Small offices and homes keep their files on desktop storage servers. When a disk fails, the owner, not a technician, changes it with the server running. We need the drive tray. It carries one 3.5-inch disk, or one 2.5-inch drive, into a server bay, where the drive's own connector meets the backplane. A 3.5-inch disk must go in and out of the tray without tools. A screwdriver is acceptable for a 2.5-inch drive, and for fastening a disk solidly before shipping. The server sits on a desk, so the tray must not rattle or pass the disk's hum straight to the case.

The bay exists already. Its flat sides are 116.4 mm apart and its guides 17.6 mm high. Measured forward from the seated drive's connector end, the guides stop at 129.5 mm. A catch slot in the left side runs from 140.5 to 159.5 mm, 16 to 24 mm above the lower guide. Bays stand on edge, slot side up.

We mould plastic and rubber parts. Our presses run one material at a time, our mould bases take two side slides at most, and assembly is by hand.

| Target or limit | Value |
|---|---|
| Yearly volume | 200,000 |
| Factory cost, with hardware | 1.20 USD at most |
| Length / height | 185 / 36 mm at most |
| Mass, empty | 80 g at most |
| Drives | SFF-8301 (26.1 mm high, 0.8 kg) and SFF-8201 |
| Pull by hand, and against the catch | 40 N |
| Thumb force to release | 15 N at most; survives 30 N |
| Push to seat, including 20 N for the connector | 45 N at most |
| Drive's underside open to air | one third at least |
| Heat from drive; service temperature | 10 W; 0 to 60 °C |
| Flammability, parts over 1 g | UL 94 V-0 |

---

**What the tray has to carry**

The weight is small: 0.8 kg is 8 N. The hands and the connector load the tray harder. I work with 40 N on the pull, 40 N on the catch, 30 N from a careless thumb and 20 N from the connector, which may all land on one fixing. Lengths below run rearward from the back of the front plate. The drive's connector end is at 148.5 mm, which leaves 1.5 mm between the plate and a 147 mm drive.

**Holding a disk by its side holes, without a screwdriver**

The standard puts the side holes only 6.35 mm above the drive's underside. My first idea is a one-piece tray with pins moulded on its walls, which spring apart. A pin should enter the drive by 3 mm, and the wall has about 7 mm of height between floor and pin to bend in. Even a 1 mm wall would strain by 1.5 × 1 × 3 / 6.85², nearly 10%. That breaks.

So the pins go on two loose strips, pressed on from outside. Each strip has two 2.5 mm pins, 101.6 mm apart, which slip into the 6-32 holes without gripping a thread. The pins' 1 mm tips find the holes while the drive still lies on the floor, and their tapers lift it by 0.5 mm less the play in the holes. In the bay a strip can back out by 1.1 mm at most, with the tray hard over to the other side, so 1.9 mm of pin stays in a centred drive.

The hum calls for rubber between pin and wall. Moulding rubber onto the strip would need a two-material press, which we lack. I use a separate grommet in each of four 7 mm wall holes. The strip rests on the grommets, 0.4 mm clear of the wall, except at a central post with 0.1 mm of air. A 3.6 mm bead on each pin's 3.2 mm shank clicks through the grommet's 3.1 mm bore and keeps the strip on. A bevel under the strip's front end takes a fingernail.

If one pin takes the whole 20 N, the load acts 5.7 mm from the shank's root: 114 N·mm over 3.2 mm³ is 35 MPa. PC-ABS yields at roughly 55 to 60 MPa at room temperature.

**A catch that grows out of the wall**

A pivoting lever needs a lever, a pin and a spring, which is 600,000 more pieces a year to make and fit by hand. The cost aim rules that out, so the catch is a flexing arm moulded with the tray.

Its length is the problem. The slot's front edge lies 11 mm ahead of the plate's back. An arm rooted there would strain by 1.5 × 2.6 × 2.55 / 11², about 8%. A root 26 mm ahead of the slot would make the tray 185.5 mm long, over the limit, so I root the arm in a post on the left wall, 15 mm behind the plate. The arm is 2.6 mm thick and 7.2 mm high, with 26 mm from root to barb and 33 mm to the thumb tab. With the ramp's thickening counted, about 10 N on the tab draws the barb in by 2.55 mm. The root then sees 330 N·mm over 8.1 mm³, or 41 MPa and 1.6% strain.

The barb overlaps the slot's edge by 2 mm with the tray centred, and by 1.6 mm when the tray lies hard over to the right. Its front face is square. A pull on it bends the arm outward, deeper into the slot. Its ramp is 8°. At a friction of 0.6, each newton of sideways force then costs 0.8 N of push; a 30° ramp would cost 1.8 N. With the tray shifted fully left, the ramp needs 17.7 mm of the 19 mm slot.

Without a stop, 30 N on the tab would put 120 MPa in the root. The plate's left end therefore stops the arm after 1.65 mm. The ramp makes the arm 4.1 mm thick at that place, so prying over the stop gives 30 × 15 / 20, about 22 MPa there. Further back, where the arm thins to 2.6 mm again, I estimate 40 MPa.

The fingers hook behind the rim of a ledge in front of the plate's foot while the thumb presses the tab. Beside the front windows, 33 mm of the 1.6 mm floor is left. If it alone resists the 40 N pull, 6.9 mm above its middle, 276 N·mm over 14 mm³ gives about 20 MPa.

**Quiet in the bay, and air underneath**

The walls measure 115.6 mm across, which leaves 0.4 mm of play on each side. Two bowed springs on each strip take it up. A bow is 5 mm wide and 1.3 mm thick, fixed at its rear and free in front. With 12.5 mm from root to crest it gives 3.4 N/mm, so 0.5 mm of squeeze makes 1.7 N. Two thin arches on each wall's top flange are squeezed 0.15 mm between the guides.

With the bay on edge, the bows cannot carry a full disk, and the right wall settles on the bay's side. The disk still rests on rubber: its side would have to sink 0.5 mm into the grommets' flanges to reach the wall's guide pads.

Carrying off 10 W at a 15 °C rise takes about 0.55 l/s of air. Nine windows open the floor between diagonal webs, about 6,600 mm² in all.

**Screws for the other two cases**

The 1.6 mm floor has countersunk holes for both standards. For shipping, four 6-32 screws with 100° heads draw the disk down onto the floor. Those heads are 1.5 mm deep; an 82° head of the same width would be 2.0 mm deep, more than the floor.

A 2.5-inch drive lies at the rear right corner, so that its connector takes the large drive's place. The right strip comes off, because its rear pin would be in the way. Three M3 screws hold the drive. The countersink for a fourth would run into one for the large disk.

**Three moulds and a bag of screws**

Tray and strips are PC-ABS V0. Acetal makes a better spring but has no ordinary V-0 grade, and flame-retardant ABS keeps less strength at 60 °C.

The tray is injection moulded. One cavity at 40 s a shot needs about 2,200 hours a year. Windows, finger pocket and the latch's outline lie in the line of draw. One slide for each wall forms the channels and grommet holes, and the left one also forms the room under the arm. The plate is cut back above the arm's stop so that the core can draw. The sprue enters under the ledge, where its stub lies sunk in a well.

The strip is symmetrical about its length, so one mould serves both walls. Its pins lie in the line of draw, and two slides free the beads. The grommets are pressed in EPDM of about Shore A 50, many at a time. The screws are bought.

Assembly runs: trim the gates, push in four grommets, try the latch and a gauge drive, press on two strips, then bag the seven screws with the tray.

**Against the brief**

- Volume: one tray cavity is enough, on the assumed 40 s cycle. Cavities for 400,000 strips and 800,000 grommets, and the hours of hand assembly, are still to be worked out.
- Cost: not costed; material, press time, hand work and screws must be added up before release. The moulded-in latch, the common strip and the single-material moulds serve it.
- Size: met, at 167 mm long and 32 mm high.
- Mass: met, at about 60 g.
- Drives: both hole patterns and the 26.1 mm height are met. The small drive's connector sits up to 0.5 mm lower than the large one's, and the socket's lead-in must take that up.
- 40 N pull: met at the ledge by the sum above. At the barb I estimate 38 MPa in the worst corner, to be tested.
- Thumb: about 10 N by the sum above, to be tested. Under 30 N I estimate 40 MPa at the worst place, also to be tested.
- Release: the barb clears the bay's side by 0.55 mm with the tray centred, but by only 0.15 mm with it hard over to the left. The stop gap must grow if tolerances can use that up. The barb also meets the slot's front edge with no play, so the depth tolerances must be summed to show that it snaps in.
- Push to seat: to be tested. With dry, grippy plastic it may reach the 45 N limit. If it does, the arches and bows must be squeezed less.
- Open underside: met, at about 44%.
- Heat: to be tested. The front has no vents, so air must enter round it. If too little does, the plate needs vents.
- 0 to 60 °C: to be tested, above all the springs' set over time. The pin and latch sums must also be set against the grade's yield at 60 °C.
- Flammability: to be tested. The PC-ABS grade must hold V-0 down to the arches' 0.9 mm; each grommet is well under 1 g.
- Hum and rattle: to be tested. The shipping screws bypass the rubber and must come out for quiet running. The bows are one piece with the pins, so they too pass some hum to the bay; if it is heard, they must move to the walls. A 2.5-inch disk is screwed to the floor without rubber, so its hum goes straight to the tray. It needs rubber mounts, which aren't in the model yet. With a small drive the right strip's springs are missing, so the tray is held less firmly.

design.py (build123d, millimetres) builds the pieces and their assembly, and ends with product, the parts list, where each made piece names the folder of its shop programs. Its other words: bodies: what moves as one, the first standing still; joins: how the copies of a body hold; joints: a tree, each at 0 in the pose drawn; holds_by: the pair that keeps a setting, or hand, or load; loose: taken away before the rest moves; stops: copies that meet at the end of a range; order: each copy with the way it comes from, and how far; show: about six seconds of the product at work; comes_out: pulls right out; beside: lies by the product; part_of: the larger machine; limbs: a latch, tab or flap that bends as part of its piece; carries: the load of its use; yearly: how many are made in a year; spec: the ratings, loads, sizes and flows of such a product; tools: tool points with their payload.

FILE: design.py
"""Tool-less tray for a 3.5-inch or 2.5-inch drive. y = 0 is the back of the front plate."""
from math import atan2, degrees, radians, tan

from build123d import *


DRAFT = 0.6
SLOPE = tan(radians(DRAFT))
FLOOR, INSIDE_R = 1.6, 0.5

# The maker's bay has flat sides, with a slot for the barb in the left one; its top guides begin behind the walls' ramps
BAY_W, BAY_H, BAY_PLAY, BITE = 116.4, 17.6, 0.4, 2  # the play on each side, and the barb's overlap with the tray centred

# 3.5-inch drive, SFF-8301; holes are measured from its connector end
DRIVE_W, DRIVE_END = 101.6, 148.5
PIN_YS = [DRIVE_END - 28.5 - step for step in (101.6, 0)]
SWAY = 0.5  # air under the drive, which hangs in the grommets
PIN_Z = FLOOR + SWAY + 6.35
LARGE_HOLES = [(side * 95.25 / 2, DRIVE_END - 41.28 - step) for side in (-1, 1) for step in (0, 44.45, 76.2)]
LARGE_SEAT = (4, 7.2, 100)  # hole, countersink and angle for a 6-32 flat head
# 2.5-inch drive, SFF-8201, flush with the large drive's right side and connector end; the right strip comes off for it, and the wall guides alone
SMALL_X, SMALL_Y, SMALL_PITCH = DRIVE_W / 2 - 4.07, DRIVE_END - 14, (61.72, 76.6)
SMALL_HOLES = [(SMALL_X - i * SMALL_PITCH[0], SMALL_Y - j * SMALL_PITCH[1]) for i, j in ((0, 0), (1, 0), (1, 1))]
SMALL_SEAT = (3.4, 5.6, 90)  # for an M3 flat head

# Floor; the windows' corners are measured from the middle of the hexagon
FLOOR_END, EAR_END, EAR_XS = 139.5, 146, (43, 47.5)
WINDOW_Y, WINDOW_R, WINDOW_IN, WINDOW_OUT = 58, 3.5, 5, 40.5
LARGE_WINDOW = [(WINDOW_IN, 30), (17.5, 18), (28, 18), (WINDOW_OUT, 30), (WINDOW_OUT, 54), (WINDOW_IN, 54)]
SIDE_WINDOW = [(27, -7.5), (WINDOW_OUT, -16), (WINDOW_OUT, 16), (27, 7.5)]
HEXAGON = [(0, -21), (10.5, -14), (10.5, 14), (0, 21), (-10.5, 14), (-10.5, -14)]
SLOT_Y, SLOT_W, SLOT_XS = 67, 12, [(-WINDOW_OUT, -21), (-9, WINDOW_OUT)]
MARK_D, MARK_DEEP, EJECTOR_MARKS = 8, 0.1, [(-19, 64), (19, 64), (0, 87), (0, 26)]

# Walls: a web, a channel that the strip covers, and a top flange with two spring arches; flange and foot guide the tray in its bay
WALL_IN, WEB, WALL_OUT, WALL_H, WALL_END = 52.2, 1.8, BAY_W / 2 - BAY_PLAY, 16.8, 148.5
WEB_OUT, WALL_MID = WALL_IN + WEB, (WALL_IN + WALL_OUT) / 2
FLANGE, FOOT_L = 1, 9
CHANNEL_H = 10.6
NOSE_Y, NOSE_SLOPE, NOSE_LEAD, RUN_OUT = 131, 0.23, (2, 4), 1.2
RAMP = [(19, WALL_H), (6, 18.4), (0, 23.5)]
ARCH_YS, ARCH_L, ARCH_T, ARCH_SQUEEZE, STEP_H = (41, 99), 24, 0.9, 0.15, 0.5
ARCH_RISE = BAY_H + ARCH_SQUEEZE - WALL_H
POCKETS = [(20, 28), (54, 60.5), (61.5, 78), (79, 86), (112, 120), (121, NOSE_Y)]
POCKET_Z, ROOF_Z = PIN_Z + CHANNEL_H / 2 + FLANGE, WALL_H - FLANGE
PAD_L, PAD_X, PAD_H, PAD_LEAD = 13, 51.4, 14.2, (1, 1.5)
DIMPLE_D, DIMPLE_DEEP, FLANGE_MARK_D, FLANGE_MARK_YS = 1.6, 0.5, 3.4, (13, 60)

# Front plate and pull ledge
HALF_W, FRONT_H, PLATE, BEVEL_H, BEVEL_T, CORNER_R = 57.5, 32, 2.8, 4.5, 1, 1
LEDGE_Y, LEDGE_H, LEDGE_T, LEDGE_R, RIM, RIM_R, COVE_R = -17.7, 9.7, 2.4, 5, 3.4, 0.8, 6.4
LEDGE_LEFT, BLOCK_X, BLOCK_Y = -40, -48, -7.8
COVE_CORE = [(-1.8, 0), (-1.9, 2.9), (-2.8, 2.9), (-5.6, 0)]  # keeps the wall even under the cove
BLOCK_CORE, BLOCK_WALL = (7, 4), 2
WELL_Y, WELL_D, WELL_DEEP, STUB_D, STUB_H = -13, 7.5, 0.5, 4.5, 0.45  # the sprue's stub lies sunk in the ledge's underside

# Latch: a spring arm that grows from the left wall, with a barb for the bay and a cranked thumb tab
LATCH_Z, LATCH_TOP, LATCH_R, ARM_OUT, ARM_T, TAB_T = 16.4, 23.6, 0.7, -57.6, 2.6, 2.2
ARM_IN = ARM_OUT + ARM_T
ROOT_Y, ROOT_R, RELIEF_Y, RELIEF_H = 15, 2.5, 15.2, 1.7  # the arm is blended into a post, over a slot with a round end
ROOT_BACK, ROOT_BLEND = [RAMP[0], (14, LATCH_TOP)], 3  # the post's sloping back, blended into the flange
BARB_X, BARB_Y, BARB_LAND, BARB_R, BARB_ANGLE = -BAY_W / 2 - BITE, -11, 0.6, 0.3, 8  # the long ramp also thickens the arm where it bears on its stop
BARB_HOLLOW = (ARM_IN - 1, -8)  # the inner face follows the barb's ramp
CRANK_X, CRANK_Y, TAB_X, TAB_Y, TAB_END = -55, -13.5, -51.5, -18.8, -46
STOP_GAP = 1.65  # the plate's left end stops the arm; it stays cut back above it, so that the core can draw
STOP_X = ARM_IN + STOP_GAP
PIVOT_Y, LATCH_SWING = 12.5, 6.3  # the head swings about this place: the barb is drawn 0.55 inside the bay's side, and the arm meets its stop

# Grommet, alike on both faces; its neck is tight in the wall
GROMMET_D, GROMMET_FLANGE, GROMMET_R = 10, 1.3, 0.8
GROMMET_HOLE, GROMMET_NECK, GROMMET_BORE, GROMMET_LAND, RECESS_D = 7, 7.2, 3.1, 1.2, 4.8
RIBS, RIB_L, RIB_W, RIB_H = 8, 1.7, 0.8, 0.3
GROMMET_X, GROMMET_HALF = WALL_IN + WEB / 2, WEB / 2 + GROMMET_FLANGE

# Side strip, the same for both walls; it rests on its grommets, clear of the wall all round
STRIP_START, STRIP_END, STRIP_H, STRIP_T, STRIP_PLAY = 2.6, 145.5, 12.4, 2, 0.4
SEAT_X = HALF_W - STRIP_T - STRIP_PLAY
STRIP_LEAD, NAIL_LIP = (0.7, 4), (0.8, 2)  # a ramp behind the wall's nose, and a bevel under the front end for a fingernail
STRIP_OUT = 6.5  # pulled so far, the pins are out of the drive and the grommets no longer grip them
BOW_YS, BOW_L, BOW_W, BOW_T, BOW_RISE, SLIT = (47.5, 99.5), 25, 5, 1.3, 1.2, 1
PIN_D, PIN_ENTRY, PIN_TIP, PIN_LEAD = 2.5, 3, 1, 0.9  # slips into the drive's 6-32 side holes, SFF-8301, and lifts it off the floor
SHANK_D, SHANK_FLARE, BEAD_D, BEAD_L, BEAD_BACK, BEAD_PULL = 3.2, 0.5, 3.6, 0.2, 0.9, 0.1  # the low bead clicks through the dry grommet before the strip bottoms, and keeps it on
POST_Y, POST_D, POST_GAP = 80, 3.6, 0.1  # backs the strip between its bows
CORE_D, CORE_DEEP, CORE_YS = 1.6, 1.5, (*PIN_YS, POST_Y)
ARROW_Y, ARROW = 11.6, [(0, 0), (1.4, -1.4), (1.4, -0.8), (3.4, -0.8), (3.4, 0.8), (1.4, 0.8), (1.4, 1.4)]

# Loose screws, 6-32 UNC and M3: thread, length, head and head angle; x, y and heading where each lies
SILVER_SCREW, BLACK_SCREW, HEAD_RIM, TIP = (3.5, 5, 6.5, 100), (3, 4, 5, 90), 0.25, 0.4  # catalogue sizes, with plain threads
SILVER_SPOTS = [(73, 15, -25), (79.5, 11.5, 5), (86.5, 11.5, 30), (91, 18, 65)]
BLACK_SPOTS = [(79, -9, -10), (85, -8.5, 15), (91, -6.5, 30)]


def arch(middle, length, level, rise, under):
    """A face whose top bows up from level, and which reaches down by under."""
    a, b = middle - length / 2, middle + length / 2
    with BuildSketch() as face:
        with BuildLine():
            ThreePointArc((a, level), (middle, level + rise), (b, level))
            Polyline((b, level), (b, level - under), (a, level - under), (a, level))
        make_face()
    return face.sketch


def nosed(start, end, height, level=0):
    """Corners of a band about level that narrows with the wall's nose."""
    tip = height / 2 - (end - NOSE_Y) * NOSE_SLOPE
    upper = [(end, tip), (NOSE_Y, height / 2), (start, height / 2)]
    return [(y, level - z) for y, z in reversed(upper)] + [(y, level + z) for y, z in upper]


def wall_blank(rise=((0, WALL_H),)):
    """A wall on the right side, before it is hollowed; rise is its top edge toward the front."""
    with BuildPart() as part:
        with BuildSketch(Plane.YZ.offset(WALL_OUT)):
            nose = (WALL_END - 0.3, WALL_H - (WALL_END - NOSE_Y) * NOSE_SLOPE)
            Polygon((-1, 0), (WALL_END, 0), nose, (NOSE_Y, WALL_H), *rise, (-1, rise[-1][1]), align=None)
            for y in ARCH_YS:
                add(arch(y, ARCH_L, WALL_H, ARCH_RISE, FLANGE))
            with Locations((ARCH_YS[0] - ARCH_L / 2 - FLANGE, WALL_H)):  # the front arch starts with a step
                Rectangle(ARCH_L / 3, 2 * STEP_H, align=(Align.MIN, Align.CENTER))
        extrude(amount=-WALL_OUT)
        split(bisect_by=Plane((WALL_IN, 0, PIN_Z), z_dir=(1, 0, -SLOPE)))
    return part.part


def wall(blank):
    outside = Plane.YZ.offset(WALL_OUT)
    with BuildPart() as part:
        add(blank)
        # The guide leads in at the nose, and runs out into the plate
        guide = part.faces().filter_by(outside).sort_by(Axis.X)[-1]
        chamfer(guide.edges().sort_by(Axis.Y)[-1], *reversed(NOSE_LEAD), reference=guide)
        chamfer(part.faces().filter_by(outside).sort_by(Axis.X)[-1].edges().sort_by(Axis.Y)[0], RUN_OUT)
        # Seat for the strip, open below except at the foot
        with BuildSketch(outside):
            Polygon(*nosed(STRIP_START - STRIP_PLAY, STRIP_END + 2 * STRIP_PLAY, STRIP_H + 2 * STRIP_PLAY, PIN_Z), align=None)
            Polygon((FOOT_L - 3, -1), (WALL_END + 1, -1), (WALL_END + 1, PIN_Z / 2 + 1), (FOOT_L + 6, PIN_Z / 2 + 1), align=None)
        extrude(amount=SEAT_X - WALL_OUT, taper=DRAFT, mode=Mode.SUBTRACT)
        # Channel, and pockets under the top flange
        with BuildSketch(outside):
            Polygon(*nosed(-2, STRIP_END - FLANGE, CHANNEL_H, PIN_Z), align=None)
            for a, b in POCKETS:
                Polygon((a, POCKET_Z), (b, POCKET_Z), (b, ROOF_Z), (a, ROOF_Z), align=None)
        extrude(amount=WEB_OUT - WALL_OUT, taper=DRAFT, mode=Mode.SUBTRACT)
        # Slots that free the arches, and holes for the grommets
        with BuildSketch(outside):
            add([arch(y, ARCH_L, WALL_H - ARCH_T, ARCH_RISE, WALL_H - ARCH_T - POCKET_Z) for y in ARCH_YS])
        extrude(amount=PAD_X - WALL_OUT, taper=DRAFT, mode=Mode.SUBTRACT)
        with Locations([Plane.YZ.offset(WEB_OUT) * Pos(y, PIN_Z) for y in PIN_YS]):
            Hole(GROMMET_HOLE / 2)
        add(pads())
    return part.part


def pads():
    """They guide the drive down between the grommets."""
    with BuildPart() as part:
        with BuildSketch():
            with Locations([(PAD_X, y) for y in ARCH_YS]):
                Rectangle(WEB, PAD_L, align=(Align.MIN, Align.CENTER))
        extrude(amount=PAD_H, taper=DRAFT)
        for top in part.faces().group_by(Axis.Z)[-1]:
            chamfer(top.edges().sort_by(Axis.X)[0], *PAD_LEAD, reference=top)
    return part.part


def right_wall():
    """Its flange ramps up to the front plate, over two more pockets."""
    (y0, z0), (y1, z1), (y2, z2) = RAMP
    with BuildPart() as part:
        add(wall(wall_blank(RAMP)))
        with BuildSketch(Plane.YZ.offset(WALL_OUT)):
            a, b = y1 + FLANGE / 2, y1 - FLANGE / 2
            Polygon((a, POCKET_Z), (y0 - 2, POCKET_Z), (y0 - 2, z0 - FLANGE), (a, z1 - 1.2 * FLANGE), align=None)
            Polygon((-2, POCKET_Z), (b, POCKET_Z), (b, z1 - FLANGE), (y2 - FLANGE / 2, z2 - FLANGE), (-2, z2 - FLANGE), align=None)
        extrude(amount=WEB_OUT - WALL_OUT, taper=DRAFT, mode=Mode.SUBTRACT)
        add(flange_marks(), mode=Mode.SUBTRACT)
    return part.part


def flange_marks():
    """On the right wall's top: a dimple above the front pin, and the ejectors' marks."""
    (y0, z0), (y1, z1), _ = RAMP
    with BuildPart() as marks:
        for y, d, deep in ((PIN_YS[0], DIMPLE_D, DIMPLE_DEEP), *((y, FLANGE_MARK_D, MARK_DEEP) for y in FLANGE_MARK_YS)):
            slope = (z1 - z0) / (y0 - y1) if y < y0 else 0
            with BuildSketch(Plane((WALL_MID, y, z0 + (y0 - y) * slope), z_dir=(0, slope, 1))):
                Circle(d / 2)
            extrude(amount=deep, both=True)
    return marks.part


def latch():
    """The arm and its post, before they are undercut; the post is flush with the wall's inner face."""
    inner, land_y, bend = -WALL_IN - (LATCH_Z - PIN_Z) * SLOPE, BARB_Y + BARB_LAND, 0.6 * TAB_T
    end, bottom = ROOT_BACK[0][0] + ROOT_BLEND, LATCH_Z - RELIEF_H / 2
    with BuildPart() as part:
        with BuildSketch(Plane.XY.offset(bottom)) as plan:
            Polygon((inner, ROOT_Y), (inner, end), (ARM_OUT, end), (ARM_OUT, land_y + (ARM_OUT - BARB_X) / tan(radians(BARB_ANGLE))),
                    (BARB_X, land_y), (BARB_X, BARB_Y), (ARM_OUT, BARB_Y), (ARM_OUT, CRANK_Y),
                    (CRANK_X, CRANK_Y), (TAB_X, TAB_Y), (TAB_END, TAB_Y), (TAB_END, TAB_Y + TAB_T), (TAB_X + bend, TAB_Y + TAB_T),
                    (CRANK_X + bend, CRANK_Y + TAB_T), (ARM_IN, CRANK_Y + TAB_T), BARB_HOLLOW, (ARM_IN, -PLATE), (ARM_IN, ROOT_Y), align=None)
            fillet(plan.vertices().filter_by_position(Axis.Y, TAB_Y - 1, BARB_Y - 0.1), LATCH_R)
            fillet(plan.vertices().sort_by_distance((ARM_OUT, BARB_Y, 0))[0], BARB_R)
            fillet(plan.vertices().sort_by_distance((ARM_IN, ROOT_Y, 0))[0], ROOT_R)
        extrude(amount=LATCH_TOP - bottom)
        draft(part.faces().filter_by(Axis.Z, reverse=True), Plane.XY.offset(LATCH_Z), DRAFT)
        with BuildSketch(Plane.YZ) as back:
            Polygon(*ROOT_BACK, (end + 1, LATCH_TOP), (end + 1, WALL_H), align=None)
            fillet(back.vertices().sort_by_distance((*ROOT_BACK[0], 0))[0], ROOT_BLEND)
        extrude(amount=-WALL_OUT, mode=Mode.SUBTRACT)
    return part.part


def relief():
    """The room under the latch's arm, with a round end at its root."""
    with BuildPart() as part:
        with BuildSketch(Plane.YZ.offset(BARB_X - 1)):
            with Locations((RELIEF_Y, LATCH_Z)):
                SlotOverall(RELIEF_Y - 2 * TAB_Y, RELIEF_H, align=(Align.MAX, Align.MAX))
        extrude(amount=TAB_END - BARB_X + 2, taper=DRAFT)
    return part.part


def left_wall():
    """The latch's arm takes the place of its top flange at the front."""
    with BuildPart() as blank:
        add(wall_blank())
        with Locations((WALL_OUT, ROOT_Y + ROOT_R, LATCH_Z - RELIEF_H / 2)):
            Box(FRONT_H, FRONT_H, FRONT_H, align=(Align.CENTER, Align.MAX, Align.MIN), mode=Mode.SUBTRACT)
        add(latch().mirror(Plane.YZ))
    with BuildPart() as part:
        add(wall(blank.part).mirror(Plane.YZ))
        add(relief(), mode=Mode.SUBTRACT)
        # Under the root the strip's seat rises to the middle of the round end, and leaves no feather edge
        with BuildSketch(Plane.YZ.offset(-WALL_OUT)):
            with Locations((POCKETS[0][0] + FLANGE, LATCH_Z - RELIEF_H / 2)):
                Rectangle(ROOT_Y, RELIEF_H, align=(Align.MAX, Align.MAX))
        extrude(amount=WALL_OUT - SEAT_X, taper=DRAFT, mode=Mode.SUBTRACT)
    return part.part


def windows():
    with BuildSketch() as sketch:
        Polygon(*LARGE_WINDOW, align=None)
        mirror(about=Plane.XZ)
        Polygon(*SIDE_WINDOW, align=None)
        mirror(about=Plane.YZ)
        Polygon(*HEXAGON, align=None)
        for a, b in SLOT_XS:
            with Locations(((a + b) / 2, SLOT_Y)):
                Rectangle(b - a, SLOT_W)
        fillet(sketch.vertices(), WINDOW_R)
    return Pos(0, WINDOW_Y) * sketch.sketch


def floor():
    with BuildPart() as part:
        with BuildSketch():
            half = [(WALL_IN + 1, -1), (WALL_IN + 1, EAR_END), (EAR_XS[1], EAR_END), (EAR_XS[0], FLOOR_END)]
            Polygon(*half, *[(-x, y) for x, y in reversed(half)], align=None)
            add(windows(), mode=Mode.SUBTRACT)
        extrude(amount=FLOOR)
        draft(part.faces().filter_by(Axis.Z, reverse=True), Plane.XY, DRAFT)
        for holes, (d, sink, angle) in ((LARGE_HOLES, LARGE_SEAT), (SMALL_HOLES, SMALL_SEAT)):
            with Locations([Location((x, y, 0), (180, 0, 0)) for x, y in holes]):
                CounterSinkHole(d / 2, sink / 2, counter_sink_angle=angle)
        with Locations([(x, y, FLOOR) for x, y in EJECTOR_MARKS]):
            Hole(MARK_D / 2, MARK_DEEP)
    return part.part


def front_cores():
    """What is cored out of the front from below."""
    with BuildPart() as cores:
        with BuildSketch(Plane.YZ.offset(BLOCK_X + 1)):
            Polygon(*COVE_CORE, align=None)
        extrude(amount=HALF_W - BLOCK_X - RIM)
        with BuildSketch():
            with Locations((BLOCK_WALL - HALF_W, BLOCK_Y / 2)):
                RectangleRounded(*BLOCK_CORE, RIM_R, align=(Align.MIN, Align.CENTER))
        extrude(amount=LEDGE_H - BLOCK_WALL, taper=1)
        with BuildSketch():
            with Locations((0, WELL_Y)):
                Circle(WELL_D / 2)
        extrude(amount=WELL_DEEP, taper=30)
    return cores.part


def front():
    lean, back = (BLOCK_X - LEDGE_LEFT) / (BLOCK_Y - LEDGE_Y), -PLATE / 2
    with BuildPart() as part:
        with BuildSketch() as plan:
            Polygon((HALF_W, 0), (-HALF_W, 0), (-HALF_W, BLOCK_Y), (BLOCK_X, BLOCK_Y), (LEDGE_LEFT, LEDGE_Y), (HALF_W, LEDGE_Y), align=None)
            fillet(plan.vertices().group_by(Axis.Y)[0], LEDGE_R)
            fillet(plan.vertices().filter_by_position(Axis.Y, BLOCK_Y - 0.1, BLOCK_Y + 0.1), 1.5 * RIM_R)
        extrude(amount=LEDGE_H, taper=DRAFT)
        # Finger pocket, with a rounded rim
        with BuildSketch(Plane.XY.offset(LEDGE_H)) as pocket:
            x, y = LEDGE_LEFT + RIM / 2, LEDGE_Y + RIM
            Polygon((x, y), (HALF_W - RIM, y), (HALF_W - RIM, back), (x + lean * (back - y), back), align=None)
            fillet(pocket.vertices().group_by(Axis.Y)[0], LEDGE_R / 2)
        extrude(amount=LEDGE_T - LEDGE_H, taper=DRAFT, mode=Mode.SUBTRACT)
        fillet(part.faces().sort_by(Axis.Z)[-1].edges().filter_by(lambda e: e.center().Y < -PLATE), RIM_R)
        # Plate, bevelled at the top; its face sweeps down into the pocket
        with BuildSketch():
            Rectangle(2 * HALF_W, PLATE, align=(Align.CENTER, Align.MAX))
        extrude(amount=FRONT_H, taper=DRAFT)
        top = part.faces().sort_by(Axis.Z)[-1]
        chamfer(top.edges().sort_by(Axis.Y)[0], BEVEL_T, BEVEL_H, reference=top)
        # Room for the latch's arm
        with BuildSketch(Plane.XZ):
            sill = POCKET_Z - FLANGE / 2
            Polygon((STOP_X, sill), (STOP_X + FRONT_H * SLOPE, sill + FRONT_H), (-WALL_OUT, sill + FRONT_H), (-WALL_OUT, sill), align=None)
        extrude(amount=PLATE, mode=Mode.SUBTRACT)
        fillet(part.faces().sort_by(Axis.Z)[-1].edges().filter_by(Axis.Y), CORNER_R)
        fillet(part.edges().filter_by_position(Axis.Z, LEDGE_T - 0.01, LEDGE_T + 0.01).sort_by(Axis.Y)[-1], COVE_R)
        add(front_cores(), mode=Mode.SUBTRACT)
        with Locations((0, WELL_Y, WELL_DEEP)):
            Cylinder(STUB_D / 2, STUB_H, align=(Align.CENTER, Align.CENTER, Align.MAX))
    return part.part


def make_tray():
    with BuildPart() as tray:
        add([floor(), front(), right_wall(), left_wall()])
        rim = tray.faces().filter_by_position(Axis.Z, FLOOR - 0.01, FLOOR + 0.01).sort_by(SortBy.AREA)[-1].outer_wire()
        fillet(rim.edges().filter_by(lambda e: e.center().Y < FLOOR_END - 1), INSIDE_R)
    return tray.part

def make_side_strip():
    """x runs along the strip; the outer face is z = 0 and the pins point down."""
    lip = HALF_W - GROMMET_X + GROMMET_LAND / 2 - BEAD_PULL
    crest, side = lip + BEAD_BACK, HALF_W - DRIVE_W / 2
    with BuildPart() as strip:
        with BuildSketch():
            Polygon(*nosed(STRIP_START, STRIP_END, STRIP_H), align=None)
        extrude(amount=-STRIP_T, taper=DRAFT)
        face = strip.faces().sort_by(Axis.Z)[-1]
        chamfer(face.edges().sort_by(Axis.X)[-1], *reversed(STRIP_LEAD), reference=face)
        back = strip.faces().sort_by(Axis.Z)[0]
        chamfer(back.edges().sort_by(Axis.X)[0], *reversed(NAIL_LIP), reference=back)
        # Bowed springs that press on the bay's side, between slits; a slit as wide frees each one's front end
        with BuildSketch(Plane.XZ):
            add([arch(y, BOW_L, 0, BOW_RISE, BOW_T) for y in BOW_YS])
        extrude(amount=(BOW_W + SLIT) / 2, both=True)
        with BuildSketch(Plane.XZ):
            add([arch(y, BOW_L, -BOW_T, BOW_RISE, STRIP_T) for y in BOW_YS])
        extrude(amount=(BOW_W + SLIT) / 2, both=True, mode=Mode.SUBTRACT)
        with BuildSketch():
            with Locations([(y + BOW_L / 2, 0) for y in BOW_YS]):
                Rectangle(BOW_L + SLIT / 2, BOW_W + 2 * SLIT, align=(Align.MAX, Align.CENTER))
                Rectangle(BOW_L - SLIT / 2, BOW_W, align=(Align.MAX, Align.CENTER), mode=Mode.SUBTRACT)
            with Locations((ARROW_Y, 0)):
                Polygon(*ARROW, align=None)
        extrude(amount=STRIP_T, both=True, taper=-DRAFT, mode=Mode.SUBTRACT)
        # Drive pins, each with its bead
        for y in PIN_YS:
            with BuildSketch(Plane.XZ.shift_origin((y, 0, 0))):
                Polygon((0, -STRIP_T), (0, -side - PIN_ENTRY), (PIN_TIP / 2, -side - PIN_ENTRY), (PIN_D / 2, PIN_LEAD - side - PIN_ENTRY), (PIN_D / 2, -side),
                        (BEAD_D / 2, -crest - BEAD_L), (BEAD_D / 2, -crest), (SHANK_D / 2, -lip),
                        (SHANK_D / 2, -STRIP_T - SHANK_FLARE), (SHANK_D / 2 + SHANK_FLARE, -STRIP_T), align=None)
            revolve(axis=Axis((y, 0, 0), (0, 0, 1)))
        with BuildSketch(Plane.XY.offset(-STRIP_T)):
            with Locations((POST_Y, 0)):
                Circle(POST_D / 2)
        extrude(amount=WEB_OUT + POST_GAP + STRIP_T - HALF_W, taper=DRAFT)
        with Locations([(y, 0) for y in CORE_YS]):
            Hole(CORE_D / 2, CORE_DEEP)
    return strip.part


def make_grommet():
    cone = GROMMET_LAND / 2 + (RECESS_D - GROMMET_BORE) / 2
    with BuildPart() as grommet:
        with BuildSketch(Plane.XZ) as section:
            Polygon((GROMMET_BORE / 2, 0), (GROMMET_NECK / 2, 0), (GROMMET_NECK / 2, WEB / 2), (GROMMET_D / 2, WEB / 2), (GROMMET_D / 2, GROMMET_HALF),
                    (RECESS_D / 2, GROMMET_HALF), (RECESS_D / 2, cone), (GROMMET_BORE / 2, GROMMET_LAND / 2), align=None)
            fillet(section.vertices().group_by(Axis.X)[-1].sort_by(Axis.Y)[-1], GROMMET_R)
        revolve(axis=Axis.Z)
        with BuildSketch(Plane.XY.offset(GROMMET_HALF)):
            with PolarLocations((GROMMET_D - 2 * GROMMET_R + RECESS_D) / 4, RIBS):
                SlotOverall(RIB_L, RIB_W)
        extrude(amount=RIB_H, taper=30)
        mirror(about=Plane.XY)
    return grommet.part


def head_height(d, length, head, angle):
    return HEAD_RIM + (head - d) / 2 / tan(radians(angle / 2))


def flat_head_screw(d, length, head, angle):
    """A flat-head screw with a cross recess; the head's top is z = 0."""
    cone = head_height(d, length, head, angle)
    with BuildPart() as screw:
        with BuildSketch(Plane.XZ):
            Polygon((0, 0), (0, -length), (d / 2 - TIP, -length), (d / 2, TIP - length), (d / 2, -cone), (head / 2, -HEAD_RIM), (head / 2, 0), align=None)
        revolve(axis=Axis.Z)
        for plane in (Plane.XZ, Plane.YZ):
            with BuildSketch(plane):
                Polygon((-d / 2, 0), (-TIP, -d / 2), (TIP, -d / 2), (d / 2, 0), align=None)
            extrude(amount=d / 10, both=True, mode=Mode.SUBTRACT)
    return screw.part


def make_silver_screw():
    return flat_head_screw(*SILVER_SCREW)


def make_black_screw():
    return flat_head_screw(*BLACK_SCREW)


def lying(sizes, x, y, heading):
    """A screw on its side, on the rim of its head and its tip."""
    d, length, head, _ = sizes
    tilt = degrees(atan2((head - d) / 2, length - TIP - HEAD_RIM))
    return Pos(x, y, 0) * Rot(0, 0, heading) * Rot(90 - tilt, 0, 0) * Pos(0, head / 2, HEAD_RIM)


def sideways(side, x, y):
    """A place on the pins' line, with z pointing out of that wall."""
    return Plane((side * x, y, PIN_Z), x_dir=(0, 1, 0), z_dir=(side, 0, 0)).location


if __name__ == "__main__":
    strip, grommet = make_side_strip(), make_grommet()
    silver_screw, black_screw = make_silver_screw(), make_black_screw()
    assembly = Compound(children=[
        Location() * make_tray(),  # Tray-1
        *[sideways(side, GROMMET_X, y) * grommet for side in (1, -1) for y in PIN_YS],  # Grommet
        *[sideways(side, HALF_W, 0) * strip for side in (1, -1)],  # Side strip
        *[lying(SILVER_SCREW, *spot) * silver_screw for spot in SILVER_SPOTS],  # Silver screw
        *[lying(BLACK_SCREW, *spot) * black_screw for spot in BLACK_SPOTS],  # Black screw
    ])

SCREWS = [f"Silver screw-{n + 1}" for n in range(len(SILVER_SPOTS))] + [f"Black screw-{n + 1}" for n in range(len(BLACK_SPOTS))]
product = {
    "name": "3.5-inch NAS drive tray",
    "yearly": 200000,
    "part_of": "network storage server",
    "pieces": {
        "Tray": {"folder": "tray", "material": "PC-ABS V0", "finish": "black plastic"},
        "Side strip": {"folder": "side_strip", "material": "PC-ABS V0", "finish": "black plastic"},
        "Grommet": {"folder": "grommet", "material": "rubber EPDM", "finish": "#2f6fe0 rubber"},
        "Silver screw": {"bought": "flat-head screw 6-32 UNC x 5 mm, 100 degree head", "material": "steel", "finish": "nickel", "grams": 0.45,
                         "threads": [{"male": True, "d": SILVER_SCREW[0], "pitch": 25.4 / 32, "from": [0, 0, -head_height(*SILVER_SCREW)], "to": [0, 0, -SILVER_SCREW[1]]}]},
        "Black screw": {"bought": "flat-head screw M3 x 4, small head", "material": "steel", "finish": "blackened steel", "grams": 0.3,
                        "threads": [{"male": True, "d": BLACK_SCREW[0], "pitch": 0.5, "from": [0, 0, -head_height(*BLACK_SCREW)], "to": [0, 0, -BLACK_SCREW[1]]}]},
    },
    "bodies": {"tray": ["Tray-1"], "right strip": ["Side strip-1"], "left strip": ["Side strip-2"], "screws": SCREWS},
    "joins": [[f"Grommet-{n}", "Tray-1", "snap"] for n in (1, 2, 3, 4)],
    # Both grommets of a wall hold its strip, which is peeled off from the front end and comes right away
    "joints": [{"name": name, "type": "slide", "on": "tray", "moves": name, "at": [side * HALF_W, PIN_YS[1], PIN_Z], "axis": [side, 0, 0],
                "range": [0, STRIP_OUT], "comes_out": True, "holds_by": [f"Side strip-{n}", f"Grommet-{2 * n}"]}
               for name, side, n in (("right strip", 1, 1), ("left strip", -1, 2))]
    # The screws only lie beside the tray; in use they go up through the floor into a drive
    + [{"name": "screws", "type": "slide", "on": "tray", "moves": "screws", "at": [*SILVER_SPOTS[0][:2], 0], "axis": [0, 0, 1], "range": [0, FRONT_H], "loose": True}],
    "limbs": [{"name": "latch", "of": "Tray-1", "box": [[BARB_X - 1, TAB_Y - 1, LATCH_Z - 1], [TAB_END + 1, -PLATE, LATCH_TOP + 1]],
               "at": [ARM_OUT + ARM_T / 2, PIVOT_Y, (LATCH_Z + LATCH_TOP) / 2], "axis": [0, 0, 1], "range": [0, LATCH_SWING]}],
    "stops": [{"joint": "latch", "at": LATCH_SWING, "between": ["latch", "Tray-1"]},
              {"joint": "right strip", "at": 0, "between": ["Side strip-1", "Grommet-2"]},
              {"joint": "left strip", "at": 0, "between": ["Side strip-2", "Grommet-4"]}],
    "order": [
        {"put": ["Tray-1"]},
        {"put": ["Grommet-1", "Grommet-2"], "from": [1, 0, 0], "travel": 10},
        {"put": ["Grommet-3", "Grommet-4"], "from": [-1, 0, 0], "travel": 10},
        {"put": ["Side strip-1"], "from": [1, 0, 0], "travel": 12},
        {"put": ["Side strip-2"], "from": [-1, 0, 0], "travel": 16},
        {"put": SCREWS, "from": [0, 0, 1], "travel": 10},
    ],
    "beside": SCREWS,
    "carries": [{"on": ["Tray-1"], "newtons": 8}],
    "spec": {
        "grams": 60, "celsius": [0, 60],
        "mates": [["Tray-1", "drive 3.5 bay"]],
        "swap": {"pull": [0, -1, 0], "grip": "Tray-1", "release": "latch", "tools": False},
        "loads": [{"on": "Tray-1", "newtons": 40, "way": [0, -1, 0], "at": [0, LEDGE_Y + RIM, LEDGE_H - 2]},
                  {"on": "Tray-1", "newtons": 40, "way": [0, 1, 0], "at": [BARB_X + BITE / 2, BARB_Y, (LATCH_Z + LATCH_TOP) / 2]},
                  {"joint": "latch", "newtons": 30},
                  {"on": "Side strip-1", "newtons": 20, "way": [0, -1, 0], "at": [(DRIVE_W - PIN_ENTRY) / 2, PIN_YS[1], PIN_Z]}],
    },
    "show": [{"move": {"latch": LATCH_SWING}, "seconds": 1}, {"move": {"latch": 0}, "seconds": 0.6},
             {"move": {"right strip": STRIP_OUT, "left strip": STRIP_OUT}, "seconds": 2}, {"move": {"right strip": 0, "left strip": 0}, "seconds": 2}],
}
